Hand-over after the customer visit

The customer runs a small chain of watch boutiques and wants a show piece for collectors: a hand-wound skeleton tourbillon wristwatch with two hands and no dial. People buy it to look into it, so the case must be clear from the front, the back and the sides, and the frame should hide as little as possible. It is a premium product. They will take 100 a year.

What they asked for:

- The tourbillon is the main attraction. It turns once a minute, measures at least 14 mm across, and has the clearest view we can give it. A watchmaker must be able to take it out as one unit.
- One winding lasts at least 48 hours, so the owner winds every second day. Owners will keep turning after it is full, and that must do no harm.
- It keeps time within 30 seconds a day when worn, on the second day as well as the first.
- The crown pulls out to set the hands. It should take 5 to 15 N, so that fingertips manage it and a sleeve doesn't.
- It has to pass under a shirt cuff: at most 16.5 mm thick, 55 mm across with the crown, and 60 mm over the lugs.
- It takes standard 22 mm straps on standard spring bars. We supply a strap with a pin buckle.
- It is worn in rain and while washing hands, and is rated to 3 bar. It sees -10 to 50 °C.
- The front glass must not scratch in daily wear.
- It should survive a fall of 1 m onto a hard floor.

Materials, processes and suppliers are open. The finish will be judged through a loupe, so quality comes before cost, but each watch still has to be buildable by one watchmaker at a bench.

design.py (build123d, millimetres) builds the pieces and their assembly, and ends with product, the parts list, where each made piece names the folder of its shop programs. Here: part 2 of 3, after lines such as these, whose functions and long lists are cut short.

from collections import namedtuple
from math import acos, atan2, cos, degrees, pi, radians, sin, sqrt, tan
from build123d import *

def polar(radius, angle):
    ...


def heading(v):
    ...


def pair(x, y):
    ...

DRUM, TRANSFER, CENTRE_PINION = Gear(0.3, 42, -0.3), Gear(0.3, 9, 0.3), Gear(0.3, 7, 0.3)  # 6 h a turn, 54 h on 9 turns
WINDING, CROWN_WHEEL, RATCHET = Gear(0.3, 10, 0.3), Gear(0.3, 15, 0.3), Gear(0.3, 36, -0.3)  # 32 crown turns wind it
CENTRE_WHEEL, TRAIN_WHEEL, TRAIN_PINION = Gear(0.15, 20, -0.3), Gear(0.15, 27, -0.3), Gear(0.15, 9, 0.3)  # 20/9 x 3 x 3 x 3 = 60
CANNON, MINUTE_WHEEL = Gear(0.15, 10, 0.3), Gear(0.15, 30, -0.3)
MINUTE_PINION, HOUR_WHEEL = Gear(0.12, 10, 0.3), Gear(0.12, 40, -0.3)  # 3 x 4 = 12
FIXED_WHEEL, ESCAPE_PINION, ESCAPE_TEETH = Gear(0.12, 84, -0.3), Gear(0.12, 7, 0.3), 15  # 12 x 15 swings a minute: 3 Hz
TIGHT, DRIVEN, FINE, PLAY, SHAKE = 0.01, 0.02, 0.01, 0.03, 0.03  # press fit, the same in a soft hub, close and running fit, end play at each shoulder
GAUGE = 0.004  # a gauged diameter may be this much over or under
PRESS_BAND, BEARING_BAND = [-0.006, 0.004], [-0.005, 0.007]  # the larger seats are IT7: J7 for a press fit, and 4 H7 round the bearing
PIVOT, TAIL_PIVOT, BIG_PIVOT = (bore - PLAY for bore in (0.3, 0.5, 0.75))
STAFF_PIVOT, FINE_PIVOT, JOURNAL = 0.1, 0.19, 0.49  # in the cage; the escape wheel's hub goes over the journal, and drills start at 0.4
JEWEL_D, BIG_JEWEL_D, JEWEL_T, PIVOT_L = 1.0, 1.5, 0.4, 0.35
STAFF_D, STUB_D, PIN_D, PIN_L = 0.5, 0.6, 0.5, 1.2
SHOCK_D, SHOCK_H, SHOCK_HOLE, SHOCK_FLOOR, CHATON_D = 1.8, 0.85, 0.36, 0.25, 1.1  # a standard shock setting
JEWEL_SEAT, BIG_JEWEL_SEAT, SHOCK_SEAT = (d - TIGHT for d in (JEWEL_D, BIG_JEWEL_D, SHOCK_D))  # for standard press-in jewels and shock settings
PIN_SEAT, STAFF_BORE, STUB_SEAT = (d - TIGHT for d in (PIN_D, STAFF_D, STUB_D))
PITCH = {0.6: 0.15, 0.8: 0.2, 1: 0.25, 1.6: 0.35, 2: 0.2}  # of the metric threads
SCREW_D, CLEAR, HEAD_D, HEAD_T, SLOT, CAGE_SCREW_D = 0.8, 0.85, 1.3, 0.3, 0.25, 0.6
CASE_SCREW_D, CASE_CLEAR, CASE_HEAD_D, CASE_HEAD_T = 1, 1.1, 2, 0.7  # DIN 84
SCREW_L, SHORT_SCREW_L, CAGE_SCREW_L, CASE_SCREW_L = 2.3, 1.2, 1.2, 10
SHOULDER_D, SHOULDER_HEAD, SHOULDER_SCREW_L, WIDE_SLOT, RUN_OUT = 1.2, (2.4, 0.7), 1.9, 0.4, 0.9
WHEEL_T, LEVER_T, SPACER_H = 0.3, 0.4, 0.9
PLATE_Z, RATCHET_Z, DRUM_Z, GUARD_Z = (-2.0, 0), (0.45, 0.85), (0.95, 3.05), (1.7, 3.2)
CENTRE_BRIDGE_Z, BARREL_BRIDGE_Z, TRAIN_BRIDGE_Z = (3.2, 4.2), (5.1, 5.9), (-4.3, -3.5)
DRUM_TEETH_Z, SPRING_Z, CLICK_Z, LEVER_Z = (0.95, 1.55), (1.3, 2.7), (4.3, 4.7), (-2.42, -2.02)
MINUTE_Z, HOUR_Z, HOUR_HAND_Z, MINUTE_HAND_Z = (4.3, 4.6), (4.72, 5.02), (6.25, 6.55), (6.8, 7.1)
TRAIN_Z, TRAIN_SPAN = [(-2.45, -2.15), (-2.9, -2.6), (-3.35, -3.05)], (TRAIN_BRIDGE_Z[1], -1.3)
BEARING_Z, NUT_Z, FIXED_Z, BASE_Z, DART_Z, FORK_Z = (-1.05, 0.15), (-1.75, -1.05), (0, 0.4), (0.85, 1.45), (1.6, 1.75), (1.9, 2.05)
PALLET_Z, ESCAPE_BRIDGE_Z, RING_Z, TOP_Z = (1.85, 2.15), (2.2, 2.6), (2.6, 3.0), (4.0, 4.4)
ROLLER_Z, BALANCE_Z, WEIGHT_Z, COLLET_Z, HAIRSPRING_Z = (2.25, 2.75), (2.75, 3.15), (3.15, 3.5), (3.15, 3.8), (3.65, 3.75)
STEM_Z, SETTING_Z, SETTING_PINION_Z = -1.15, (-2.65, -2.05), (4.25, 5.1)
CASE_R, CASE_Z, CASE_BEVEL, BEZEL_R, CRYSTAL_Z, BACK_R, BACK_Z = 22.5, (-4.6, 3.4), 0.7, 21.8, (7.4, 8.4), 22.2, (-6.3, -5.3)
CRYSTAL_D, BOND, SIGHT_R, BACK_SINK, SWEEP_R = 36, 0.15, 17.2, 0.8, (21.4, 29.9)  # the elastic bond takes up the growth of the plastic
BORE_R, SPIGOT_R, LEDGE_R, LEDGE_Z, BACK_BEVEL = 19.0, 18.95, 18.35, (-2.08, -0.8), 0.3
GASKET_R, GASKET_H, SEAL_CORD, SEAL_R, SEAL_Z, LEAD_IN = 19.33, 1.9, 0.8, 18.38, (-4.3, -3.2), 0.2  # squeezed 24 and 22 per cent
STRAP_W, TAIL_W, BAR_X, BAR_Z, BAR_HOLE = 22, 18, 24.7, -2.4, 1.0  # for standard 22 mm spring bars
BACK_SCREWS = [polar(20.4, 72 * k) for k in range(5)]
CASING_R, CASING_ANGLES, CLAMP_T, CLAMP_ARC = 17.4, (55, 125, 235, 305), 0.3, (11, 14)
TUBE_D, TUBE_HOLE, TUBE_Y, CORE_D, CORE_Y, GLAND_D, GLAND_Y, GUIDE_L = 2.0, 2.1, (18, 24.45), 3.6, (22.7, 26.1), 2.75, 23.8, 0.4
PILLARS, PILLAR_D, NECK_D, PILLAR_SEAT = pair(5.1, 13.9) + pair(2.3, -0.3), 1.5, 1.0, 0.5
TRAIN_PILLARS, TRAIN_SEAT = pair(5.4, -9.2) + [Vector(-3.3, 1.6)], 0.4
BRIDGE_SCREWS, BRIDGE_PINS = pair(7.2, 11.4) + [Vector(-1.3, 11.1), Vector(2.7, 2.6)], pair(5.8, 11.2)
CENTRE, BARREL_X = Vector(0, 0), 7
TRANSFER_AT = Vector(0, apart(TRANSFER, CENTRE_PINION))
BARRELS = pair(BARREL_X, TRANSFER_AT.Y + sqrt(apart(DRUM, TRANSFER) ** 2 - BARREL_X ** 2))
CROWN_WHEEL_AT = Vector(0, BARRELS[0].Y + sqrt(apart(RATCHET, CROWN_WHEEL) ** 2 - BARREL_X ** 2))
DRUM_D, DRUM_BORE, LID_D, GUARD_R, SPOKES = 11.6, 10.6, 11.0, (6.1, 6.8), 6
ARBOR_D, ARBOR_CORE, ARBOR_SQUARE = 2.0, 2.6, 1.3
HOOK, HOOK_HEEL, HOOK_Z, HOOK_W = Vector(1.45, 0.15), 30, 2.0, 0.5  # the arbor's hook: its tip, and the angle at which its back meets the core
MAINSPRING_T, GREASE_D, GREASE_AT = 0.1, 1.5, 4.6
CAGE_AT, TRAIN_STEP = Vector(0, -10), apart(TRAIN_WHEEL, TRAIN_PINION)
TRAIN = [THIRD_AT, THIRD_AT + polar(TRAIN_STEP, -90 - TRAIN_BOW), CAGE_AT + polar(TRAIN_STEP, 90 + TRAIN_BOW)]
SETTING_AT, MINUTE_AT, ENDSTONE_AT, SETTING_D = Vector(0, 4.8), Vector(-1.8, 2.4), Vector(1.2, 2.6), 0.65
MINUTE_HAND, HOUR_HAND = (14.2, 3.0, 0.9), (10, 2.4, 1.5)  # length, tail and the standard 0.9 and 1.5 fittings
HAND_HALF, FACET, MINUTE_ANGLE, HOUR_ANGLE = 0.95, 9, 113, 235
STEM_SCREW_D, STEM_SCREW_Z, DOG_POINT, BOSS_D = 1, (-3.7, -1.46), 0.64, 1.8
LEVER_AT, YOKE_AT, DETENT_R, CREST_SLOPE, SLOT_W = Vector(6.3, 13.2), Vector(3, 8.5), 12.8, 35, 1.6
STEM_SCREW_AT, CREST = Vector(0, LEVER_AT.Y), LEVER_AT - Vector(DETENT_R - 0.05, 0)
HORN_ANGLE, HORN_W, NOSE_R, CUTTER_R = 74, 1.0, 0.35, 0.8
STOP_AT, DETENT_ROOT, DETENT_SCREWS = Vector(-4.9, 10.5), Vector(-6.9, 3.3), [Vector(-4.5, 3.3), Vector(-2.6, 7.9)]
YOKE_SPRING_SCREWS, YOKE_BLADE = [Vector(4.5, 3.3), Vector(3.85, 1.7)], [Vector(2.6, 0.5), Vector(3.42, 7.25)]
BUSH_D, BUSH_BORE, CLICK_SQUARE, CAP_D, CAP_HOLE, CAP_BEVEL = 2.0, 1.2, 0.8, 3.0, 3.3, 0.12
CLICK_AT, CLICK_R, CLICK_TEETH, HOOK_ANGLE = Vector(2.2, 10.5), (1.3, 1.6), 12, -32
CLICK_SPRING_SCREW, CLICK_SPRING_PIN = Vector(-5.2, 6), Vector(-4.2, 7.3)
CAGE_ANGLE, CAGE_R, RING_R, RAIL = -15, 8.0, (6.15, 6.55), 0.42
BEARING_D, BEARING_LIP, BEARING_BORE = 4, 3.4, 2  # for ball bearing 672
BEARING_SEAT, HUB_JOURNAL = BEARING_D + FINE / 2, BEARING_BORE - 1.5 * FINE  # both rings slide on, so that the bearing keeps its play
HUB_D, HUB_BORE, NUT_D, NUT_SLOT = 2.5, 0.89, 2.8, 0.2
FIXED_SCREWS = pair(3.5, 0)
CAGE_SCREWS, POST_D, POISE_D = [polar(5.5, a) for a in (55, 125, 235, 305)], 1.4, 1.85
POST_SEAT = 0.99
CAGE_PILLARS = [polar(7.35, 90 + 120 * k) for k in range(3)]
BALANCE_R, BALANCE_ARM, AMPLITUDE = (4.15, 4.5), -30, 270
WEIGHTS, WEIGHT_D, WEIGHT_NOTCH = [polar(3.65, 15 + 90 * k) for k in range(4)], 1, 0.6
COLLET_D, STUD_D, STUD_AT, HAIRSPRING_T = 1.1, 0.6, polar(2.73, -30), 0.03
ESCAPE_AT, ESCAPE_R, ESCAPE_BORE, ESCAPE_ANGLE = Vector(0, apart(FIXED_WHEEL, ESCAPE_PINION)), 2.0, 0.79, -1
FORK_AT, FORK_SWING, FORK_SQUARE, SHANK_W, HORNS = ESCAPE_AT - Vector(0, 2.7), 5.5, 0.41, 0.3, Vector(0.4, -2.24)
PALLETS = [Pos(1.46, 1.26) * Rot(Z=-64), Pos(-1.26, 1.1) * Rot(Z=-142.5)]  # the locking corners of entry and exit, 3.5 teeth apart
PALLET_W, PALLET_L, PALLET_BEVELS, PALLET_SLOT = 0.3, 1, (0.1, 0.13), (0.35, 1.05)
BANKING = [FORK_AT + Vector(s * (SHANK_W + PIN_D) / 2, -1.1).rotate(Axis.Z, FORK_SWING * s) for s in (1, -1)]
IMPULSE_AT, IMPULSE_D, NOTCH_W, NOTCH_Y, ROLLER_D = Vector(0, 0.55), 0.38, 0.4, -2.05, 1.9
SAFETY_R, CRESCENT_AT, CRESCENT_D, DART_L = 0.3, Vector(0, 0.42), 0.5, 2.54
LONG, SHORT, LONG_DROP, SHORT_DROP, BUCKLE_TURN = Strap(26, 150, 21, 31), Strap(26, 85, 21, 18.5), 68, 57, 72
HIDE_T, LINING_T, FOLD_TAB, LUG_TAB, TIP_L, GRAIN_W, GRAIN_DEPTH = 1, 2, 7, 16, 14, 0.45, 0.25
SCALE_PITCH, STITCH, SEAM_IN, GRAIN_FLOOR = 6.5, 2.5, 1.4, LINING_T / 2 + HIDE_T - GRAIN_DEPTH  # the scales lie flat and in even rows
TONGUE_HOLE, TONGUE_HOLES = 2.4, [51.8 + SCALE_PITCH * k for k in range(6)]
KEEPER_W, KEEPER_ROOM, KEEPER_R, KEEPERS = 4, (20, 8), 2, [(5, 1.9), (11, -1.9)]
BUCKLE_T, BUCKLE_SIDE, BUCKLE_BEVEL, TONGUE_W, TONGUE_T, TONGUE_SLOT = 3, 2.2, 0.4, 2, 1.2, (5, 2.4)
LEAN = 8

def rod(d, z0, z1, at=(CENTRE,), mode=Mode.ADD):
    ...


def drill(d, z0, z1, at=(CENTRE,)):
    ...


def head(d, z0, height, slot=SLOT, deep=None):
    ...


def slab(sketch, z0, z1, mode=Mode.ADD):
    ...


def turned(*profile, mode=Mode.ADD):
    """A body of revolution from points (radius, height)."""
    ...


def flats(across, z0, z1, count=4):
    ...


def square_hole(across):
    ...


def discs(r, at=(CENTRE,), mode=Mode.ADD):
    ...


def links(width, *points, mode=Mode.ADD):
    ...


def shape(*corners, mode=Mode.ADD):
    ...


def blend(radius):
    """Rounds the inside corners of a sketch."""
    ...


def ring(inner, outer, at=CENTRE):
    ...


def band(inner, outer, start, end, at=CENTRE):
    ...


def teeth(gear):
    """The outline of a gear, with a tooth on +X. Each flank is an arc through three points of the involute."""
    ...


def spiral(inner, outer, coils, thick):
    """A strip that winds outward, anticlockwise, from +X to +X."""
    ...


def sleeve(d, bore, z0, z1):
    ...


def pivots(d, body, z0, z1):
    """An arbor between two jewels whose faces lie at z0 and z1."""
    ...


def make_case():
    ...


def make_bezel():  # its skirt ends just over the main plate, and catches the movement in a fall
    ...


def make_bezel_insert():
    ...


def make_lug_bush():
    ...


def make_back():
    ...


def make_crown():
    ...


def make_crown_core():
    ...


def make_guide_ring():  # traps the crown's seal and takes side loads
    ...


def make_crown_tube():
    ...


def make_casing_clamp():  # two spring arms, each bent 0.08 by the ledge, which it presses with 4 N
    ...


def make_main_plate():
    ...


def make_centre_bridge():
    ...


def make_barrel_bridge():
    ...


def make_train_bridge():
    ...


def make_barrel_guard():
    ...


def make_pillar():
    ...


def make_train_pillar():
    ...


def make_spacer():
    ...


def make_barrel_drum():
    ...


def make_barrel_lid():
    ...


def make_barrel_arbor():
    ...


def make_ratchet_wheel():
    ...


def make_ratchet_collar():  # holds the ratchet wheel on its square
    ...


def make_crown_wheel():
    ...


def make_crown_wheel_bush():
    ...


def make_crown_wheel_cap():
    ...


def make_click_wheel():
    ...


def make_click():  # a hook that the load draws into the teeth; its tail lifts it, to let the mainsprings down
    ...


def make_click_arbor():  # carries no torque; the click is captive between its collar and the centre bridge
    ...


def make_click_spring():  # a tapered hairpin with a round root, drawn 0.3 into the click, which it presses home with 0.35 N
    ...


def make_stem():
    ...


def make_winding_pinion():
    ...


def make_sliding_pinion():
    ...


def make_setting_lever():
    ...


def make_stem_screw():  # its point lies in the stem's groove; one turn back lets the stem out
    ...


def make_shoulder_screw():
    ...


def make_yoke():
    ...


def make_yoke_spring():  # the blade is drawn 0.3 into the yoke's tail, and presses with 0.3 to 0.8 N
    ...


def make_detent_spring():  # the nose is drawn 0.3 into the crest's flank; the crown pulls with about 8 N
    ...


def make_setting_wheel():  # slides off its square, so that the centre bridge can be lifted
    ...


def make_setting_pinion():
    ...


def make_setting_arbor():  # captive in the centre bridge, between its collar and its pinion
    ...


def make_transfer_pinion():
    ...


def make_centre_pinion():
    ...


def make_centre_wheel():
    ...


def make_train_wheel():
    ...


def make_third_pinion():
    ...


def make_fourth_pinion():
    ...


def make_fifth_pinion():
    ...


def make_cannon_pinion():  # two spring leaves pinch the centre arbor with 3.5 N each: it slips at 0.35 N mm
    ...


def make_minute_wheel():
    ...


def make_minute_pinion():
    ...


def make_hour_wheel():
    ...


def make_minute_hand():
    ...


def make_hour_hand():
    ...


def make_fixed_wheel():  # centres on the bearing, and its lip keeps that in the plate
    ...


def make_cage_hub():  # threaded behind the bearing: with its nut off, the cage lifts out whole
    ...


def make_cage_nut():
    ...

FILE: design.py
def make_cage_pinion():  # passes through bearing and nut; its tail, with play, keeps the cage upright
    with BuildPart() as piece:
        slab(teeth(TRAIN_PINION), TRAIN_Z[0][0] - 0.1, NUT_Z[0])
        rod(HUB_BORE + TIGHT, TRAIN_BRIDGE_Z[1] + 0.1, BEARING_Z[1])
        rod(TAIL_PIVOT, TRAIN_BRIDGE_Z[1] - JEWEL_T, NUT_Z[0])
    return piece.part


def make_cage_base():
    with BuildPart() as piece:
        with BuildSketch() as plan:
            for end in CAGE_SCREWS:
                links(0.6, CENTRE, end)
            links(0.9, CENTRE, ESCAPE_AT)
            links(1.1, *BANKING)
            discs(0.8, [*CAGE_SCREWS, ESCAPE_AT, FORK_AT])
            Circle(1.8)
        slab(plan.sketch, *BASE_Z)
        for d, at in ((HUB_D, [CENTRE]), (JEWEL_SEAT, [ESCAPE_AT, FORK_AT]), (POST_SEAT, CAGE_SCREWS), (PIN_SEAT, BANKING)):
            drill(d, *BASE_Z, at)
    return piece.part


def post(d, shoulder):
    """Pressed into the cage's base. Its spigot locates what lies on its shoulder."""
    with BuildPart() as piece:
        rod(POST_SEAT + TIGHT, *BASE_Z)
        rod(d, BASE_Z[1], shoulder)
        rod(POST_SEAT - FINE, shoulder, RING_Z[1] - 0.05)
        drill(CAGE_SCREW_D, BASE_Z[0], RING_Z[1])
    return piece.part


def make_cage_post():
    return post(POST_D, ESCAPE_BRIDGE_Z[0])


def make_poising_post():  # two of these balance the escapement's weight
    return post(POISE_D, RING_Z[0])


def make_escape_bridge():
    with BuildPart() as piece:
        with BuildSketch() as plan:
            add(band(4.9, 5.4, *map(heading, CAGE_SCREWS[:2])))
            links(0.7, FORK_AT, ESCAPE_AT)
            discs(0.85, [*CAGE_SCREWS[:2], ESCAPE_AT, FORK_AT])
        slab(plan.sketch, *ESCAPE_BRIDGE_Z)
        drill(JEWEL_SEAT, *ESCAPE_BRIDGE_Z, [ESCAPE_AT, FORK_AT])
        drill(POST_SEAT, *ESCAPE_BRIDGE_Z, CAGE_SCREWS[:2])
    return piece.part


def make_cage_ring():  # with its four screws out, it lifts off with pillars, top and balance
    with BuildPart() as piece:
        with BuildSketch() as plan:
            add(ring(*RING_R))
            discs(0.85, CAGE_SCREWS)
            for foot in CAGE_PILLARS:
                links(1.05, foot, polar(RING_R[1] + 0.2, heading(foot)))
        slab(plan.sketch, *RING_Z)
        drill(POST_SEAT, *RING_Z, CAGE_SCREWS)
        drill(PIN_SEAT, *RING_Z, CAGE_PILLARS)
    return piece.part


def make_cage_pillar():
    with BuildPart() as piece:
        rod(PIN_D, RING_Z[0], TOP_Z[1])
        rod(0.8, RING_Z[1], TOP_Z[0])
    return piece.part


def make_cage_top():
    with BuildPart() as piece:
        with BuildSketch() as plan:
            with BuildLine():
                for a in map(heading, CAGE_PILLARS):
                    Polyline(polar(7.3, a - 13), polar(CAGE_R, a), polar(7.3, a + 13))
                    ThreePointArc(polar(7.3, a + 13), polar(1.75, a + 60), polar(7.3, a + 107))
            make_face()
            offset(amount=-RAIL, kind=Kind.INTERSECTION, mode=Mode.SUBTRACT)
            Circle(1.5)
            discs(0.55, CAGE_PILLARS)
            discs(0.65, [STUD_AT])
            blend(0.1)
        slab(plan.sketch, *TOP_Z)
        drill(SHOCK_SEAT, *TOP_Z)
        drill(PIN_SEAT, *TOP_Z, CAGE_PILLARS)
        drill(STUD_D - TIGHT, *TOP_Z, [STUD_AT])
    return piece.part


def make_escape_pinion():
    with BuildPart() as piece:
        slab(teeth(ESCAPE_PINION), FIXED_Z[0] + 0.1, BASE_Z[0] - SHAKE)
        rod(JOURNAL, FIXED_Z[1], ESCAPE_BRIDGE_Z[0] - SHAKE)
        rod(FINE_PIVOT, FIXED_Z[1], ESCAPE_BRIDGE_Z[0] + PIVOT_L)
    return piece.part


def make_escape_collet():  # a soft hub between the hard wheel and pinion
    with BuildPart() as piece:
        rod(ESCAPE_BORE + TIGHT, BASE_Z[0] + JEWEL_T + SHAKE, FORK_Z[1])
        rod(COLLET_D, FORK_Z[0] - 0.2, FORK_Z[0])
        drill(JOURNAL - TIGHT, BASE_Z[0], FORK_Z[1])
    return piece.part

def make_escape_wheel():
    tooth = ((ESCAPE_R - 0.45, 6.5), (ESCAPE_R - 0.06, 0), (ESCAPE_R, 2.6), (ESCAPE_R - 0.2, 5.5), (ESCAPE_R - 0.45, 13))  # root, locking corner, heel, back
    with BuildPart() as piece:
        with BuildSketch() as plan:
            shape(*[polar(r, a + 360 / ESCAPE_TEETH * k) for k in range(ESCAPE_TEETH) for r, a in tooth])
            with PolarLocations(1, 6):
                Circle(0.7 / 2, mode=Mode.SUBTRACT)
        slab(plan.sketch, *FORK_Z)
        drill(ESCAPE_BORE, *FORK_Z)
    return piece.part


def fork_outline():
    """The fork as milled. The cutter's own round leaves the horns flared."""
    (mouth, floor), wall = PALLET_SLOT, 0.2
    with BuildSketch() as plan:
        for seat in PALLETS:
            links(SHANK_W, CENTRE, (seat * Pos(floor, -PALLET_W / 2)).position)
        with Locations(PALLETS), Locations(((mouth + floor + wall) / 2, -PALLET_W / 2)):
            Rectangle(floor + wall - mouth, PALLET_W + 2 * wall)
        half = [(SHANK_W / 2, 0), (SHANK_W / 2, HORNS.Y + 0.65), (HORNS.X, HORNS.Y + 0.3), (HORNS.X, HORNS.Y - 0.3)]
        shape(*half, *[(-x, y) for x, y in half[::-1]])
        Circle(0.5)
        blend(CUTTER_R)
        discs(CUTTER_R, [(0, HORNS.Y - CUTTER_R)], Mode.SUBTRACT)
    return plan.sketch


def fork_slots():
    """The notch for the impulse jewel, and the slots in which the pallets slide in warm shellac to set the lock."""
    return [Pos(0, NOTCH_Y - 0.5) * Face.make_rect(NOTCH_W, 1),
            *[seat * Pos(0, -PALLET_W / 2) * Face.make_rect(2 * PALLET_SLOT[1], PALLET_W + 0.04) for seat in PALLETS]]

def make_pallet_fork():
    with BuildPart() as piece:
        slab(fork_outline(), *FORK_Z)
        slab(Sketch(fork_slots()), *FORK_Z, Mode.SUBTRACT)
        square_hole(FORK_SQUARE)
    return piece.part


def make_guard_dart():  # can cross only through the safety roller's crescent
    with BuildPart() as piece:
        with BuildSketch() as plan:
            shape((0.1, 0), (0.1, 0.14 - DART_L), (0, -DART_L), (-0.1, 0.14 - DART_L), (-0.1, 0))
            Circle(0.5)
            blend(CUTTER_R)
        slab(plan.sketch, *DART_Z)
        rod(0.9, DART_Z[1], FORK_Z[0])
        square_hole(FORK_SQUARE)
    return piece.part


def make_pallet_arbor():  # its square keeps dart and fork in line
    with BuildPart() as piece:
        pivots(FINE_PIVOT, 0.8, BASE_Z[1], ESCAPE_BRIDGE_Z[0])
        flats(FORK_SQUARE + TIGHT, DART_Z[0], ESCAPE_BRIDGE_Z[0])
    return piece.part


def cone_pivot(face, way):
    """From the staff's shoulder to its tip. In a blow the jewel gives, and neck or shoulder lands on the setting's block."""
    neck = SHOCK_HOLE / 2 - 0.03
    return [(r, face + way * h) for r, h in ((neck, -0.05), (neck, SHOCK_FLOOR), (STAFF_PIVOT / 2, 0.4), (STAFF_PIVOT / 2, 0.6))]


def make_balance_staff():  # both rollers are turned on it
    foot, top = cone_pivot(BASE_Z[1], -1), cone_pivot(TOP_Z[0], 1)
    with BuildPart() as piece:
        turned(*foot[::-1], *top)
        rod(2 * SAFETY_R, foot[0][1], ROLLER_Z[0])
        rod(ROLLER_D, *ROLLER_Z)
        rod(STAFF_D, ROLLER_Z[1], top[0][1])
        drill(CRESCENT_D, BASE_Z[1], PALLET_Z[0], [CRESCENT_AT])
        drill(NOTCH_W, *ROLLER_Z, [IMPULSE_AT])
    return piece.part


def make_balance():
    with BuildPart() as piece:
        rod(2 * BALANCE_R[1], *BALANCE_Z)
        with BuildSketch() as openings:
            Circle(BALANCE_R[0])
            Rectangle(10, 0.5, BALANCE_ARM, mode=Mode.SUBTRACT)
            discs(0.9, mode=Mode.SUBTRACT)
            discs(0.55, WEIGHTS, Mode.SUBTRACT)
            offset(amount=-0.8)
            offset(amount=0.8)
        slab(openings.sketch, *BALANCE_Z, Mode.SUBTRACT)
        drill(STAFF_BORE, *BALANCE_Z, [CENTRE, *WEIGHTS])
    return piece.part


def make_balance_weight():  # a C that is turned by its notch: the four set the rate by 220 s a day either way
    with BuildPart() as piece:
        rod(STAFF_D, *BALANCE_Z)
        rod(WEIGHT_D, *WEIGHT_Z)
        drill(WEIGHT_NOTCH, *WEIGHT_Z, [(WEIGHT_NOTCH / 2, 0)])
    return piece.part


# Strap. It starts at its spring bar along +X, with the grain side up

def length_of(strap):
    return strap.lead + radians(strap.bend) * strap.radius + strap.tail


def along(strap, s):
    """The frame in the middle of the lining, s from the spring bar."""
    bent = min(max(s - strap.lead, 0), radians(strap.bend) * strap.radius)
    return Pos(strap.lead, 0, -strap.radius) * Rot(Y=degrees(bent / strap.radius)) * Pos(s - strap.lead - bent, 0, strap.radius)


def half_width(strap, s):
    return TAIL_W / 2 + (STRAP_W - 0.2 - TAIL_W) / 2 * min(max((strap.lead - s) / (strap.lead - FOLD_TAB), 0), 1)


def tip_outline(inset=0):
    """Half of the long strap's pointed end, as three points of an arc."""
    end = length_of(LONG)
    return [Vector(end - TIP_L, TAIL_W / 2 - inset), Vector(end - 5.5 - inset / 2, 7.2 - inset), Vector(end - inset, 0)]


def seam(strap):
    """Needle holes (s, y): up one edge, across the end and down the other edge."""
    last = length_of(strap) - (TIP_L if strap is LONG else FOLD_TAB - 1)
    side = [Vector(s, half_width(strap, s) - SEAM_IN) for s in [last - STITCH * k for k in range(int((last - 3) / STITCH), 0, -1)]]
    end = Edge.make_three_point_arc(*tip_outline(SEAM_IN)) if strap is LONG else Edge.make_line((last, side[-1].Y), (last, 0))
    count = round(end.length / STITCH)
    side += [end @ (k / count) for k in range(count + 1)]
    return side + [Vector(p.X, -p.Y) for p in side[-2::-1]]


def grain(strap):
    """Creases between the alligator scales, as lines of (s, y): from edge to edge, and two along the strap from its fold."""
    rows = []
    for k in range(int((length_of(strap) - TIP_L) / SCALE_PITCH) + 1):
        s, sway = 3 + SCALE_PITCH * k, (-1) ** k
        edge = half_width(strap, s)
        rows.append([Vector(s + 1, edge), Vector(s - 0.5 * sway, 3 + sway), Vector(s, -3.8 + 0.6 * sway), Vector(s + 1, -edge)])
    return rows + [[Vector(0, rows[0][k].Y), *[row[k] for row in rows]] for k in (1, 2)]


def marks(strap, lines, more, width, height, floor=GRAIN_FLOOR):
    """Bars that stand on lines of the grain side."""
    return [along(strap, (a + b).X / 2) * Pos(0, (a + b).Y / 2, floor) * Rot(Z=heading(b - a)) * Pos(-((b - a).length + more) / 2, -width / 2)
            * Solid.make_box((b - a).length + more, width, height) for line in lines for a, b in zip(line, line[1:])]


def layer(strap, start, end, z0, z1):
    """Leather between two distances along the strap and two heights."""
    cuts = [start, *[s for s in (strap.lead, length_of(strap) - strap.tail) if start < s < end], end]
    for a, b in zip(cuts, cuts[1:]):
        section = along(strap, a) * Pos(Z=(z0 + z1) / 2) * Face.make_rect(STRAP_W - 0.2, z1 - z0, Plane.YZ)
        if a == strap.lead:
            revolve(section, Axis((strap.lead, 0, -strap.radius), (0, 1, 0)), strap.bend)
        else:
            extrude(section, b - a)


def trim(strap):
    """Tapers the edges; the long strap also gets its point and its holes."""
    with BuildSketch() as edges:
        shape((FOLD_TAB, half_width(strap, 0)), (strap.lead, TAIL_W / 2), (120, TAIL_W / 2), (120, STRAP_W), (FOLD_TAB, STRAP_W))
        mirror(about=Plane.XZ)
    slab(edges.sketch, -80, 10, Mode.SUBTRACT)
    if strap is LONG:
        arc, end = tip_outline(), length_of(strap)
        with BuildSketch() as corners:
            with BuildLine():
                ThreePointArc(*arc)
                Polyline(arc[2], (end + 1, 0), (end + 1, TAIL_W), (arc[0].X, TAIL_W), arc[0])
            make_face()
            mirror(about=Plane.XZ)
        extrude(along(strap, end) * Pos(-end, 0) * corners.sketch, 4, both=True, mode=Mode.SUBTRACT)
        with Locations([along(strap, s) for s in TONGUE_HOLES]):
            drill(TONGUE_HOLE, -4, 4)


def hide(strap):
    """The outer leather, folded back round each spring bar, where it is glued to the lining and sewn through."""
    inner, outer, end = LINING_T / 2, LINING_T / 2 + HIDE_T, length_of(strap)
    fold, *creases = [Solid.extrude(Plane.XZ.offset(-y - width / 2) * band(r, outer, 90, 270), (0, -width, 0))
                      for r, y, width in ((inner, 0, STRAP_W - 0.2), *[(GRAIN_FLOOR, line[0].Y, GRAIN_W) for line in grain(strap)[-2:]])]
    with BuildPart() as piece:
        layer(strap, 0, end, GRAIN_FLOOR, outer)
        add(marks(strap, [*grain(strap), seam(strap)], 0.2, GRAIN_W, 2 * HIDE_T, inner), mode=Mode.SUBTRACT)
        layer(strap, 0, end, inner, GRAIN_FLOOR)
        add(fold - creases)
        layer(strap, 0, LUG_TAB, -outer, -inner)
        if strap is SHORT:
            add(along(strap, end) * Rot(Z=180) * fold)
            layer(strap, end - FOLD_TAB, end, -outer, -inner)
            with Locations(along(strap, end)):
                Box(*TONGUE_SLOT, 6, mode=Mode.SUBTRACT)
        trim(strap)
    return piece.part


def lining(strap):
    with BuildPart() as piece:
        layer(strap, LINING_T / 2, length_of(strap) - LINING_T / 2 * (strap is SHORT), -LINING_T / 2, LINING_T / 2)
        trim(strap)
        if strap is SHORT:
            with Locations(along(strap, length_of(strap))):
                Box(*TONGUE_SLOT, 6, mode=Mode.SUBTRACT)
    return piece.part


def make_long_strap():
    return hide(LONG)


def make_short_strap():
    return hide(SHORT)


def make_long_lining():
    return lining(LONG)


def make_short_lining():
    return lining(SHORT)


def make_keeper():
    with BuildPart() as piece:
        with BuildSketch(Plane.YZ):
            RectangleRounded(KEEPER_ROOM[0] + 2 * HIDE_T, KEEPER_ROOM[1] + 2 * HIDE_T, KEEPER_R + HIDE_T)
            RectangleRounded(*KEEPER_ROOM, KEEPER_R, mode=Mode.SUBTRACT)
        extrude(amount=KEEPER_W / 2, both=True)
    return piece.part


def make_buckle():
    inner = TAIL_W / 2 + 0.1
    outer = inner + BUCKLE_SIDE
    with BuildPart() as piece:
        with BuildSketch() as plan:
            half = [(8.1, 0), (9.8, inner), (-1.6, inner), (-1.6, outer), (8.5, outer), (13.4, outer + 2), (12.5, inner - 1), (14.5, 0)]
            shape(*half, *[(x, -y) for x, y in half[-2:0:-1]])
            fillet(plan.vertices(), 0.8)
            for side in (1, -1):
                shape((9.8, 0.8 * side), (12.7, 0.8 * side), (11.3, 6.5 * side), (10.9, 6.5 * side), mode=Mode.SUBTRACT)
        extrude(amount=BUCKLE_T / 2, both=True)
        chamfer(piece.faces().sort_by(Axis.Z)[-1].outer_wire().edges(), BUCKLE_BEVEL)
        with Locations(Rot(X=90)):
            drill(BAR_HOLE, -outer, outer)
    return piece.part


def make_tongue():
    rest = (BUCKLE_T + TONGUE_T) / 2
    with BuildPart() as piece:
        with BuildSketch():
            links(TONGUE_T, (0, 1.1), (5, rest), (9.6, rest))
            Circle(1.8)
        extrude(amount=TONGUE_W / 2, both=True)
        Hole(1.15)
    return piece.part


# Bought pieces

def screw(d, length, head_d=HEAD_D, head_t=HEAD_T):
    with BuildPart() as piece:
        head(head_d, 0, head_t)
        rod(d, -length, 0)
    return piece.part


def jewel(d, bore):
    return sleeve(d, bore, 0, JEWEL_T)


def pin(d, z0, z1):
    with BuildPart() as piece:
        rod(d, z0, z1)
    return piece.part


def make_shock_setting():
    with BuildPart() as piece:
        rod(SHOCK_D, 0, SHOCK_H)
        drill(SHOCK_HOLE, 0, SHOCK_FLOOR)
        drill(CHATON_D, SHOCK_FLOOR, SHOCK_H)
        with PolarLocations(0.8, 3):
            drill(0.4, SHOCK_H - 0.1, SHOCK_H)
    return piece.part


def make_cap_jewel():  # hole jewel and cap jewel in their sprung chaton
    with BuildPart() as piece:
        rod(CHATON_D, SHOCK_FLOOR, SHOCK_H)
        turned((0.25, SHOCK_FLOOR), ((STAFF_PIVOT + FINE) / 2, 0.45), ((STAFF_PIVOT + FINE) / 2, 0.62), mode=Mode.SUBTRACT)
    return piece.part


def pallet(bevel):
    with BuildPart() as piece:
        with BuildSketch() as plan:
            shape((0, 0), (-bevel, -PALLET_W), (PALLET_L, -PALLET_W), (PALLET_L, 0))
        slab(plan.sketch, *PALLET_Z)
    return piece.part


def make_impulse_jewel():
    with BuildPart() as piece:
        rod(IMPULSE_D, PALLET_Z[0], ROLLER_Z[0])
        split(bisect_by=Plane.XZ.offset(-0.07))
        rod(IMPULSE_D, *ROLLER_Z)
    return piece.part


def make_mainspring():  # half wound; 4.7 N mm when full. Its bridle slips at about 5.5, so that a hand can't overload the train
    inner, outer, eye = ARBOR_CORE / 2, DRUM_BORE / 2, HOOK_W + 0.1
    with BuildPart() as piece:
        slab(spiral(inner, outer - MAINSPRING_T, 20, MAINSPRING_T), *SPRING_Z)
        slab(band(outer - 0.12, outer + 0.03, -5, 230), *SPRING_Z)
        slab(band(inner, inner + MAINSPRING_T, -20, 0), *SPRING_Z)  # the end beyond the eye
        slab(band(inner - MAINSPRING_T, HOOK.length, heading(HOOK), HOOK_HEEL + 15), HOOK_Z - eye / 2, HOOK_Z + eye / 2, Mode.SUBTRACT)
    return piece.part


def make_hairspring():  # 0.03 x 0.1. The springer vibrates each on its own finished balance, cuts it to 3 Hz near 110 long, and studs it there
    outer = STUD_AT.length
    with BuildPart() as piece:
        slab(spiral(COLLET_D / 2, outer, 11, HAIRSPRING_T), *HAIRSPRING_Z)
        slab(Pos(outer - HAIRSPRING_T / 2, STUD_D / 4) * Face.make_rect(HAIRSPRING_T, STUD_D / 2), *HAIRSPRING_Z)
    return piece.part


def make_stud():
    foot = HAIRSPRING_Z[0] - 0.05
    with BuildPart() as piece:
        rod(STUD_D, foot, TOP_Z[1])
        with Locations(Rot(Z=180)):
            flats(0, foot, HAIRSPRING_Z[1] + 0.1, 1)
    return piece.part


def spring_bar(gap):
    with BuildPart() as piece:
        with Locations(Rot(X=90)):
            rod(1.8, 0.05 - gap / 2, gap / 2 - 0.05)
            drill(BAR_HOLE - 0.05, -gap / 2, gap / 2)
            drill(1.4, 0.4 - gap / 2, gap / 2 - 0.4)
    return piece.part


def make_bar_tip():
    with BuildPart() as piece:
        rod(BAR_HOLE - 0.05, -0.4, 1.2)
        rod(1.4, -0.9, -0.4)
    return piece.part


def stitching(strap):
    with BuildPart() as piece:
        add(marks(strap, [seam(strap)], 0.2, 0.15, 0.1))
        add(marks(strap, [seam(strap)], -0.6, GRAIN_W, GRAIN_DEPTH + 0.1))
    return piece.part


def meshed(gear, at, mate, mate_at, mate_angle=0):
    """The angle at which a gear's teeth fall between its mate's."""
    line, step = heading(at - mate_at), 360 / gear.teeth
    return (line + 180 + step / 2 + (line - mate_angle) * mate.teeth / gear.teeth) % step


if __name__ == "__main__":
    WATCH = Pos(Z=CASE_R * cos(radians(LEAN)) - CASE_Z[0] * sin(radians(LEAN))) * Rot(X=90 - LEAN)

    def at(point=CENTRE, angle=0, z=0, on=WATCH):
        return on * Pos(point) * Pos(Z=z) * Rot(Z=angle)

    FLIP = Rot(Y=180)
    CAGE = at(CAGE_AT, CAGE_ANGLE)
    FORK = at(FORK_AT, on=CAGE)
    STEM = at(z=STEM_Z) * Rot(X=-90) * Rot(Z=-90)
    RIGHT, LEFT = at((BAR_X, 0), 0, BAR_Z) * Rot(Y=LONG_DROP), at((-BAR_X, 0), 180, BAR_Z) * Rot(Y=SHORT_DROP)
    STRAP_END = LEFT * along(SHORT, length_of(SHORT))
    BUCKLE = STRAP_END * Rot(Y=-BUCKLE_TURN)
    SHOCKS = [at(z=BASE_Z[1], on=CAGE) * FLIP, at(z=TOP_Z[0], on=CAGE)]
    CROWN_ANGLE, CENTRE_ANGLE = 30, meshed(CENTRE_PINION, CENTRE, TRANSFER, TRANSFER_AT)
    MOTION_ANGLE = meshed(MINUTE_WHEEL, MINUTE_AT, CANNON, SETTING_AT)
    DRUMS = [at(p, meshed(DRUM, p, TRANSFER, TRANSFER_AT)) for p in BARRELS]
    ARBORS = [at(p, meshed(RATCHET, p, CROWN_WHEEL, CROWN_WHEEL_AT, CROWN_ANGLE)) for p in BARRELS]
    WHEELS = [(CENTRE_WHEEL, CENTRE, CENTRE_ANGLE), *[(TRAIN_WHEEL, p) for p in TRAIN]]
    PINIONS = [at(p, meshed(TRAIN_PINION, p, *driver)) for p, driver in zip([*TRAIN, CAGE_AT], WHEELS)]

    def copies(piece, *places):
        return [place * piece for place in places]

    long_screw, short_screw, cage_screw = screw(SCREW_D, SCREW_L), screw(SCREW_D, SHORT_SCREW_L), screw(CAGE_SCREW_D, CAGE_SCREW_L)
    big_jewel, train_jewel, journal_jewel = jewel(BIG_JEWEL_D, BIG_PIVOT + PLAY), jewel(JEWEL_D, PIVOT + PLAY), jewel(JEWEL_D, JOURNAL + FINE)
    bar_tip, steady_pin = make_bar_tip(), pin(PIN_D, 0, PIN_L)
    CLAMPS = [at(polar(CASING_R, a), a) for a in CASING_ANGLES]

    assembly = Compound(children=[
        WATCH * make_case(),  # Case-1
        WATCH * make_bezel(),  # Bezel-1
        WATCH * pin(CRYSTAL_D, *CRYSTAL_Z),  # Crystal-1
        WATCH * Pos(Z=CASE_Z[1] - GASKET_H) * sleeve(38.8, 37.8, 0, 1.2),  # Crystal gasket-1
        *copies(make_bezel_insert(), *[at(p, z=CASE_Z[1]) for p in BACK_SCREWS]),  # Bezel insert
        *copies(make_lug_bush(), *[at(p, z=BAR_Z) * Rot(X=a) for p in pair(BAR_X, 0) for a in (-90, 90)]),  # Lug bush
        WATCH * make_back(),  # Back-1
        WATCH * pin(CRYSTAL_D, *BACK_Z),  # Back glass-1
        at(z=sum(SEAL_Z) / 2) * Torus((SEAL_R + BORE_R) / 2, SEAL_CORD / 2),  # Back seal-1
        *copies(screw(CASE_SCREW_D, CASE_SCREW_L, CASE_HEAD_D, CASE_HEAD_T), *[at(p, 0, BACK_Z[0] + BACK_SINK) * FLIP for p in BACK_SCREWS]),  # Case screw
        *copies(make_casing_clamp(), *CLAMPS),  # Casing clamp
        STEM * make_crown_tube(),  # Crown tube-1
        STEM * make_crown(),  # Crown-1
        STEM * make_crown_core(),  # Crown core-1

        at(z=GLAND_Y - 0.4, on=STEM) * Torus((TUBE_D + GLAND_D) / 4, 0.25),  # Crown seal-1
        STEM * make_guide_ring(),  # Guide ring-1
        STEM * make_stem(),  # Stem-1
        WATCH * make_main_plate(),  # Main plate-1
        WATCH * make_centre_bridge(),  # Centre bridge-1
        WATCH * make_barrel_bridge(),  # Barrel bridge-1
        WATCH * make_train_bridge(),  # Train bridge-1
        *copies(make_pillar(), *map(at, PILLARS)),  # Pillar
        *copies(make_train_pillar(), *map(at, TRAIN_PILLARS)),  # Train pillar
        *copies(make_spacer(), *[at(p, z=CENTRE_BRIDGE_Z[1]) for p in BRIDGE_SCREWS]),  # Spacer

        *copies(make_barrel_guard(), at(BARRELS[0]), at(BARRELS[1], z=sum(GUARD_Z)) * FLIP),  # Barrel guard
        *copies(long_screw, *[at(p, z=PLATE_Z[0] + HEAD_T + 0.1) * FLIP for p in PILLARS]),  # Screw
        *copies(long_screw, *[at(p, a, BARREL_BRIDGE_Z[1] - HEAD_T) for p, a in zip(BRIDGE_SCREWS, (0, -25, -65, 55))]),  # Screw
        *copies(cage_screw, *[at(p, a, RING_Z[1], CAGE) for p, a in zip(CAGE_SCREWS, (-45, 60, 15, -25))]),  # Cage screw
        *copies(long_screw, *[at(p, z=TRAIN_BRIDGE_Z[0]) * FLIP for p in TRAIN_PILLARS]),  # Screw
        *copies(long_screw, *[at(z=PLATE_Z[0] - CLAMP_T, on=clamp) * FLIP for clamp in CLAMPS]),  # Screw
        *copies(short_screw, *[at(CAGE_AT + p, 90, FIXED_Z[1]) for p in FIXED_SCREWS]),  # Short screw
        *copies(short_screw, *[at(p, z=PLATE_Z[0] - LEVER_T) * FLIP for p in (*DETENT_SCREWS, *YOKE_SPRING_SCREWS)]),  # Short screw
        at(CLICK_SPRING_SCREW, 55, CENTRE_BRIDGE_Z[1] + LEVER_T) * short_screw,  # Short screw-7
        *copies(make_shoulder_screw(), *[at(p, z=PLATE_Z[0]) * FLIP for p in (LEVER_AT, YOKE_AT, STOP_AT)]),  # Shoulder screw
        *copies(big_jewel, *[at(p, z=-JEWEL_T) for p in (*BARRELS, TRANSFER_AT)], at(z=PLATE_Z[0])),  # Large jewel
        *copies(big_jewel, *[at(p, z=CENTRE_BRIDGE_Z[0]) for p in (TRANSFER_AT, CENTRE)]),  # Large jewel
        *copies(big_jewel, *[at(p, z=BARREL_BRIDGE_Z[1] - JEWEL_T) for p in BARRELS]),  # Large jewel
        *copies(train_jewel, *[at(p, z=TRAIN_SPAN[1]) for p in TRAIN]),  # Train jewel
        *copies(train_jewel, *[at(p, z=TRAIN_BRIDGE_Z[1] - JEWEL_T) for p in TRAIN]),  # Train jewel
        *copies(journal_jewel, at(CAGE_AT, z=TRAIN_BRIDGE_Z[1] - JEWEL_T), at(ESCAPE_AT, 0, BASE_Z[0], CAGE)),  # Journal jewel
        *copies(train_jewel, *[at(p, z=CENTRE_BRIDGE_Z[1] - JEWEL_T) for p in (MINUTE_AT, CLICK_AT)]),  # Train jewel
        *copies(train_jewel, *[at(p, z=BARREL_BRIDGE_Z[0]) for p in (MINUTE_AT, CLICK_AT)], at(ENDSTONE_AT, z=HOUR_Z[1] + SHAKE)),  # Train jewel
        *copies(steady_pin, at(CLICK_SPRING_PIN, z=CENTRE_BRIDGE_Z[1] + LEVER_T - PIN_L)),  # Pin
        *copies(steady_pin, *[at(p, 0, FORK_Z[1] - PIN_L, CAGE) for p in BANKING]),  # Pin
        *copies(pin(PIN_D, CENTRE_BRIDGE_Z[0], BARREL_BRIDGE_Z[1]), *map(at, BRIDGE_PINS)),  # Long pin
        *copies(make_barrel_drum(), *DRUMS),  # Barrel drum
        *copies(make_barrel_lid(), *map(at, BARRELS)),  # Barrel lid
        *copies(make_mainspring(), *ARBORS),  # Mainspring
        *copies(make_barrel_arbor(), *ARBORS),  # Barrel arbor
        *copies(make_ratchet_wheel(), *ARBORS),  # Ratchet wheel
        *copies(make_ratchet_collar(), *ARBORS),  # Ratchet collar
        at(CROWN_WHEEL_AT, CROWN_ANGLE) * make_crown_wheel(),  # Crown wheel-1
        at(CROWN_WHEEL_AT, CROWN_ANGLE) * make_click_wheel(),  # Click wheel-1
        at(CROWN_WHEEL_AT) * make_crown_wheel_bush(),  # Crown wheel bush-1
        at(CROWN_WHEEL_AT) * make_crown_wheel_cap(),  # Crown wheel cap-1
        at(CLICK_AT) * make_click(),  # Click-1
        at(CLICK_AT) * make_click_arbor(),  # Click arbor-1
        WATCH * make_click_spring(),  # Click spring-1
        STEM * make_winding_pinion(),  # Winding pinion-1
        STEM * make_sliding_pinion(),  # Sliding pinion-1
        at(STEM_SCREW_AT) * make_setting_lever(),  # Setting lever-1
        at(STEM_SCREW_AT, z=STEM_SCREW_Z[0]) * FLIP * make_stem_screw(),  # Stem screw-1
        at(YOKE_AT) * make_yoke(),  # Yoke-1
        WATCH * make_yoke_spring(),  # Yoke spring-1
        WATCH * make_detent_spring(),  # Detent spring-1
        at(SETTING_AT) * make_setting_wheel(),  # Setting wheel-1
        at(SETTING_AT) * make_setting_pinion(),  # Setting pinion-1
        at(SETTING_AT) * make_setting_arbor(),  # Setting arbor-1
        at(TRANSFER_AT) * make_transfer_pinion(),  # Transfer pinion-1
        at(CENTRE, CENTRE_ANGLE) * make_centre_pinion(),  # Centre pinion-1
        at(CENTRE, CENTRE_ANGLE) * make_centre_wheel(),  # Centre wheel-1
        PINIONS[0] * make_third_pinion(),  # Third pinion-1
        PINIONS[1] * make_fourth_pinion(),  # Fourth pinion-1
        PINIONS[2] * make_fifth_pinion(),  # Fifth pinion-1
        PINIONS[3] * make_cage_pinion(),  # Cage pinion-1
        *copies(make_train_wheel(), *[at(p, z=TRAIN_Z[k][0]) for p, k in zip(TRAIN, (1, 2, 0))]),  # Train wheel
        at(CENTRE, meshed(CANNON, CENTRE, MINUTE_WHEEL, MINUTE_AT, MOTION_ANGLE)) * make_cannon_pinion(),  # Cannon pinion-1
        at(MINUTE_AT, MOTION_ANGLE) * make_minute_wheel(),  # Minute wheel-1
        at(MINUTE_AT) * make_minute_pinion(),  # Minute pinion-1
        at(CENTRE, meshed(HOUR_WHEEL, CENTRE, MINUTE_PINION, MINUTE_AT)) * make_hour_wheel(),  # Hour wheel-1
        at(CENTRE, HOUR_ANGLE, HOUR_HAND_Z[0]) * make_hour_hand(),  # Hour hand-1
        at(CENTRE, MINUTE_ANGLE, MINUTE_HAND_Z[0]) * make_minute_hand(),  # Minute hand-1
        at(CAGE_AT) * make_fixed_wheel(),  # Fixed wheel-1
        CAGE * sleeve(BEARING_D, 3.04, *BEARING_Z),  # Bearing outer ring-1
        CAGE * sleeve(3, BEARING_BORE, *BEARING_Z),  # Bearing inner ring-1
        CAGE * make_cage_hub(),  # Cage hub-1
        at(z=NUT_Z[1], on=CAGE) * FLIP * make_cage_nut(),  # Cage nut-1
        CAGE * make_cage_base(),  # Cage base-1
        *copies(make_cage_post(), *[at(p, on=CAGE) for p in CAGE_SCREWS[:2]]),  # Cage post
        *copies(make_poising_post(), *[at(p, on=CAGE) for p in CAGE_SCREWS[2:]]),  # Poising post
        CAGE * make_escape_bridge(),  # Escape bridge-1
        CAGE * make_cage_ring(),  # Cage ring-1
        CAGE * make_cage_top(),  # Cage top-1
        *copies(make_cage_pillar(), *[at(p, on=CAGE) for p in CAGE_PILLARS]),  # Cage pillar
        *copies(make_shock_setting(), *SHOCKS),  # Shock setting
        *copies(make_cap_jewel(), *SHOCKS),  # Cap jewel
        *copies(jewel(JEWEL_D, FINE_PIVOT + FINE), at(z=BASE_Z[1] - JEWEL_T, on=FORK), *[at(p, 0, ESCAPE_BRIDGE_Z[0], CAGE) for p in (FORK_AT, ESCAPE_AT)]),  # Fine jewel
        at(ESCAPE_AT, meshed(ESCAPE_PINION, ESCAPE_AT, FIXED_WHEEL, CENTRE, -CAGE_ANGLE), on=CAGE) * make_escape_pinion(),  # Escape pinion-1
        at(ESCAPE_AT, on=CAGE) * make_escape_collet(),  # Escape collet-1
        at(ESCAPE_AT, ESCAPE_ANGLE, on=CAGE) * make_escape_wheel(),  # Escape wheel-1
        FORK * make_pallet_arbor(),  # Pallet arbor-1
        FORK * make_pallet_fork(),  # Pallet fork-1
        FORK * make_guard_dart(),  # Guard dart-1
        FORK * PALLETS[0] * pallet(PALLET_BEVELS[0]),  # Entry pallet-1
        FORK * PALLETS[1] * pallet(PALLET_BEVELS[1]),  # Exit pallet-1
        CAGE * make_balance_staff(),  # Balance staff-1
        at(IMPULSE_AT, on=CAGE) * make_impulse_jewel(),  # Impulse jewel-1
        CAGE * make_balance(),  # Balance-1
        *copies(make_balance_weight(), *[at(p, heading(p) + 90, on=CAGE) for p in WEIGHTS]),  # Balance weight
        CAGE * sleeve(COLLET_D, STAFF_BORE, *COLLET_Z),  # Collet-1
        at(CENTRE, heading(STUD_AT), on=CAGE) * make_hairspring(),  # Hairspring-1
        at(STUD_AT, heading(STUD_AT), on=CAGE) * make_stud(),  # Stud-1
        RIGHT * make_long_strap(),  # Long strap-1
        RIGHT * make_long_lining(),  # Long lining-1
        RIGHT * stitching(LONG),  # Long stitching-1
        LEFT * make_short_strap(),  # Short strap-1
        LEFT * make_short_lining(),  # Short lining-1
        LEFT * stitching(SHORT),  # Short stitching-1
        *copies(make_keeper(), *[LEFT * along(SHORT, length_of(SHORT) - s) * Pos(Z=z) for s, z in KEEPERS]),  # Keeper
        *copies(spring_bar(STRAP_W), RIGHT, LEFT),  # Spring bar
        BUCKLE * spring_bar(TAIL_W + 0.2),  # Buckle bar-1
        *copies(bar_tip, *[end * Rot(X=a) * Pos(Z=STRAP_W / 2) for end in (RIGHT, LEFT) for a in (90, -90)]),  # Spring bar tip
        *copies(bar_tip, *[BUCKLE * Rot(X=a) * Pos(Z=TAIL_W / 2 + 0.1) for a in (90, -90)]),  # Buckle bar tip
        *copies(sleeve(1.3, 0.9, 0.9 - STRAP_W / 2, STRAP_W / 2 - 0.9), RIGHT * Rot(X=90), LEFT * Rot(X=90)),  # Spring bar coil
        BUCKLE * Rot(X=90) * sleeve(1.3, 0.9, 0.8 - TAIL_W / 2, TAIL_W / 2 - 0.8),  # Buckle bar coil-1
        BUCKLE * make_buckle(),  # Buckle-1
        BUCKLE * Rot(X=90) * make_tongue(),  # Tongue-1
    ])

    def spot(point=CENTRE, z=0, on=WATCH):
        return list(at(point, 0, z, on).position)

    def way(x, y, z, on=WATCH):
        return list((on * Pos(x, y, z)).position - on.position)

    FRONT, BACK, UP, DOWN = way(0, 0, 1), way(0, 0, -1), way(0, 1, 0), way(0, -1, 0)

    def named(text):
        """'Stem, Screw 2 3' stands for Stem-1, Screw-2 and Screw-3."""
        items = [(item.rstrip(" 0123456789"), item) for item in text.split(", ")]
        return [name if name[0] == "@" else f"{name}-{n}" for name, item in items for n in item[len(name):].split() or [1]]

    def made(material, finish, names, **more):
        return {n: {"folder": n.lower().replace(" ", "_"), "material": material, "finish": finish, **more} for n in names.split(", ")}

    def bought(names, what, material, finish, **more):
        return {n: {"bought": what, "material": material, "finish": finish, **more} for n in names.split(", ")}

    def thread(d, z0, z1, places=(CENTRE,), male=False):
        return [{"male": male, "d": d, "pitch": PITCH[d], "from": [p.X, p.Y, z0], "to": [p.X, p.Y, z1]} for p in places]

    def screws(name, d, length):
        return bought(name, f"slotted cheese head screw M{d:g} x {length}", "stainless steel", STEEL, threads=thread(d, 0, -length, male=True))

    BANDS = {BEARING_SEAT: BEARING_BAND, PILLAR_D: "H9",
             **dict.fromkeys((BIG_JEWEL_SEAT, SHOCK_SEAT, BUSH_D, HUB_D, HOUR_HAND[2] - DRIVEN), PRESS_BAND)}

    def gauged(d, point, **more):
        return {"at": point, "d": d, "size": BANDS.get(d, [-GAUGE, GAUGE]), **more}

    def seats(z, *holes, wall=0, **more):
        """The gauged bores of fits, each as (d, places...). Where an arc runs through a bore's axis, they are marked on the +Y or -Y wall."""
        return {"features": [gauged(d, [p.X, p.Y + wall * d / 2, z], **more) for d, *places in holes for p in places or [CENTRE]]}

    def shafts(*fits):
        """The gauged diameters on a piece's axis, each as (d, level)."""
        return {"features": [gauged(d, [0, 0, sum(level) / 2]) for d, level in fits]}

    def joined(how, host, guests):
        return [[guest, *named(host), how] for guest in named(guests)]

    def hinge(body, point, on="frame", axis=FRONT, **more):
        return {"name": body, "type": "hinge", "on": on, "moves": body, "at": point, "axis": axis, **more}

    def geared(follows, gear, drive, mate, between, sense=-1, **more):
        return {"follows": follows, "drive": drive, "ratio": sense * mate.teeth / gear.teeth, "between": named(between), **more}

    def put(side, *steps, travel=14, **more):
        return [{"put": named(step), "from": side, "travel": travel, **more} for step in steps]

    def pressed_in(tips, bar):
        return {tip: way(0, y, 0, bar) for tip, y in zip(named(tips), (1.3, -1.3))}

    def group(name, first, *steps):
        return {"group": name, "steps": [{"put": named(first)}, *steps]}

    STEEL, BRIGHT, DARK, RUBY, LEATHER = "#bcc2c8 steel", "#c8cdd2 nickel", "#343a42 nickel", "#8a2460 ruby", "#1c1e1b leather"
    BY_HAND, STRAP_SWING = {"holds_by": "hand", "lifted": True}, (-92, 106)
    BEAT = [{"move": {"balance": side * AMPLITUDE}, "seconds": 1 / 6} for side in (1, -1)]

    product = {
        "name": "Skeleton tourbillon wristwatch",
        "yearly": 100,
        "pieces": {
            **made("PC", "clear", "Case, Bezel, Back, Crown"),
            **made("bronze CuNi15Sn8", DARK, "Main plate", threads=thread(SCREW_D, *PLATE_Z, (LEVER_AT, YOKE_AT, STOP_AT))),
            **made("brass C260", DARK, "Centre bridge, Barrel bridge, Train bridge"),
            **made("brass C260", "#e0a891 gold", "Hour hand, Minute hand"),

            **made("nickel silver", BRIGHT, "Crown tube, Pillar, Train pillar, Spacer, Barrel guard, Barrel drum, Barrel lid, "
                   "Train wheel, Minute wheel, Hour wheel, Fixed wheel, Balance, Balance weight, Escape collet, "
                   "Ratchet collar, Poising post, Guard dart"),
            **made("phosphor bronze", BRIGHT, "Setting pinion, Setting wheel, Crown wheel bush"),
            **made("stainless steel 303", STEEL, "Crown wheel cap"),
            **made("stainless steel 303", STEEL, "Cage nut", threads=thread(BEARING_BORE, 0, NUT_Z[1] - NUT_Z[0])),
            **made("titanium grade 2", STEEL, "Cage hub", threads=thread(BEARING_BORE, NUT_Z[0], NUT_Z[1] + 0.2, male=True)),
            **made("titanium grade 2", STEEL, "Cage post, Cage pillar"),
            **made("stainless steel 316", STEEL, "Crown core, Guide ring, Bezel insert, Lug bush, Buckle, Tongue"),
            **made("stainless steel 420", STEEL, "Stem, Barrel arbor, Ratchet wheel, Crown wheel, Winding pinion, Sliding pinion, Yoke, "
                   "Transfer pinion, Centre pinion, Centre wheel, Escape wheel, Pallet fork"),
            **made("stainless steel 420", STEEL, "Setting lever", threads=thread(STEM_SCREW_D, STEM_SCREW_Z[0] + RUN_OUT, LEVER_Z[1])),
            **made("spring steel", STEEL, "Stem screw", threads=thread(STEM_SCREW_D, -RUN_OUT, STEM_SCREW_Z[0] - LEVER_Z[1], male=True)),
            **made("spring steel", STEEL, "Shoulder screw", threads=thread(SCREW_D, -RUN_OUT, -SHOULDER_SCREW_L, male=True)),
            **made("spring steel", STEEL, "Third pinion, Fourth pinion, Fifth pinion, Cage pinion, Escape pinion, Cannon pinion, Minute pinion, "
                   "Click arbor, Setting arbor, Pallet arbor, Balance staff"),  # hardened and tempered pivot steel
            **made("stainless spring steel 301", STEEL, "Click wheel, Click"),
            **made("stainless spring steel 301", STEEL, "Casing clamp", flexible=True),
            **made("spring steel", STEEL, "Click spring, Yoke spring, Detent spring", flexible=True),
            **made("aluminium 7075-T6", "aluminium", "Cage base, Escape bridge, Cage ring, Cage top"),
            **made("leather", LEATHER, "Long strap, Long lining, Short strap, Short lining, Keeper"),
            **screws("Case screw", CASE_SCREW_D, CASE_SCREW_L),
            **screws("Screw", SCREW_D, SCREW_L),
            **screws("Short screw", SCREW_D, SHORT_SCREW_L),
            **screws("Cage screw", CAGE_SCREW_D, CAGE_SCREW_L),
            **bought("Pin", "steady pin 0.5 x 1.2", "stainless steel", STEEL),
            **bought("Long pin", "steady pin 0.5 x 2.7", "stainless steel", STEEL),
            **bought("Crystal, Back glass", "flat sapphire watch glass 36 x 1", "glass", "clear", grams=4),
            **bought("Crystal gasket", "bezel gasket 37.8 x 0.5 x 1.2, silicone 70 Shore A", "silicone", "clear"),
            **bought("Back seal", "O-ring 36 x 0.8, silicone", "silicone", "clear"),
            **bought("Crown seal", "O-ring 1.9 x 0.5, NBR", "rubber NBR", "black rubber"),
            **bought("Large jewel", "hole jewel 1.5 x 0.75 x 0.4", "ruby", RUBY),
            **bought("Train jewel", "hole jewel 1.0 x 0.3 x 0.4", "ruby", RUBY),
            **bought("Journal jewel", "hole jewel 1.0 x 0.5 x 0.4", "ruby", RUBY),
            **bought("Fine jewel", "hole jewel 1.0 x 0.2 x 0.4", "ruby", RUBY),
            **bought("Entry pallet", "entry pallet stone 0.3", "ruby", RUBY),
            **bought("Exit pallet", "exit pallet stone 0.3", "ruby", RUBY),
            **bought("Impulse jewel", "roller jewel 0.38", "ruby", RUBY),
            **bought("Shock setting", "balance shock setting 1.8 x 0.85", "brass", "gold"),
            **bought("Cap jewel", "balance shock setting 1.8 x 0.85", "ruby", RUBY),
            **bought("Bearing outer ring, Bearing inner ring", "ball bearing 672, 2 x 4 x 1.2, open, ungreased", "stainless steel", STEEL),
            **bought("Mainspring", "watch mainspring 0.1 x 1.4 x 400 with eye and slipping bridle", "stainless spring steel 301", "steel", flexible=True),
            **bought("Hairspring", "Nivarox hairspring with collet and stud, vibrated to its balance", "Nivarox", "steel", flexible=True),
            **bought("Collet, Stud", "Nivarox hairspring with collet and stud, vibrated to its balance", "nickel silver", "nickel"),
            **bought("Spring bar, Spring bar tip", "spring bar 1.8 x 22", "stainless steel", STEEL),
            **bought("Buckle bar, Buckle bar tip", "spring bar 1.8 x 18", "stainless steel", STEEL),
            **bought("Spring bar coil", "spring bar 1.8 x 22", "stainless spring steel 301", "steel", flexible=True),
            **bought("Buckle bar coil", "spring bar 1.8 x 18", "stainless spring steel 301", "steel", flexible=True),
            **bought("Long stitching, Short stitching", "waxed sewing thread 0.45", "fabric", "#aab2b6 fabric"),
        },
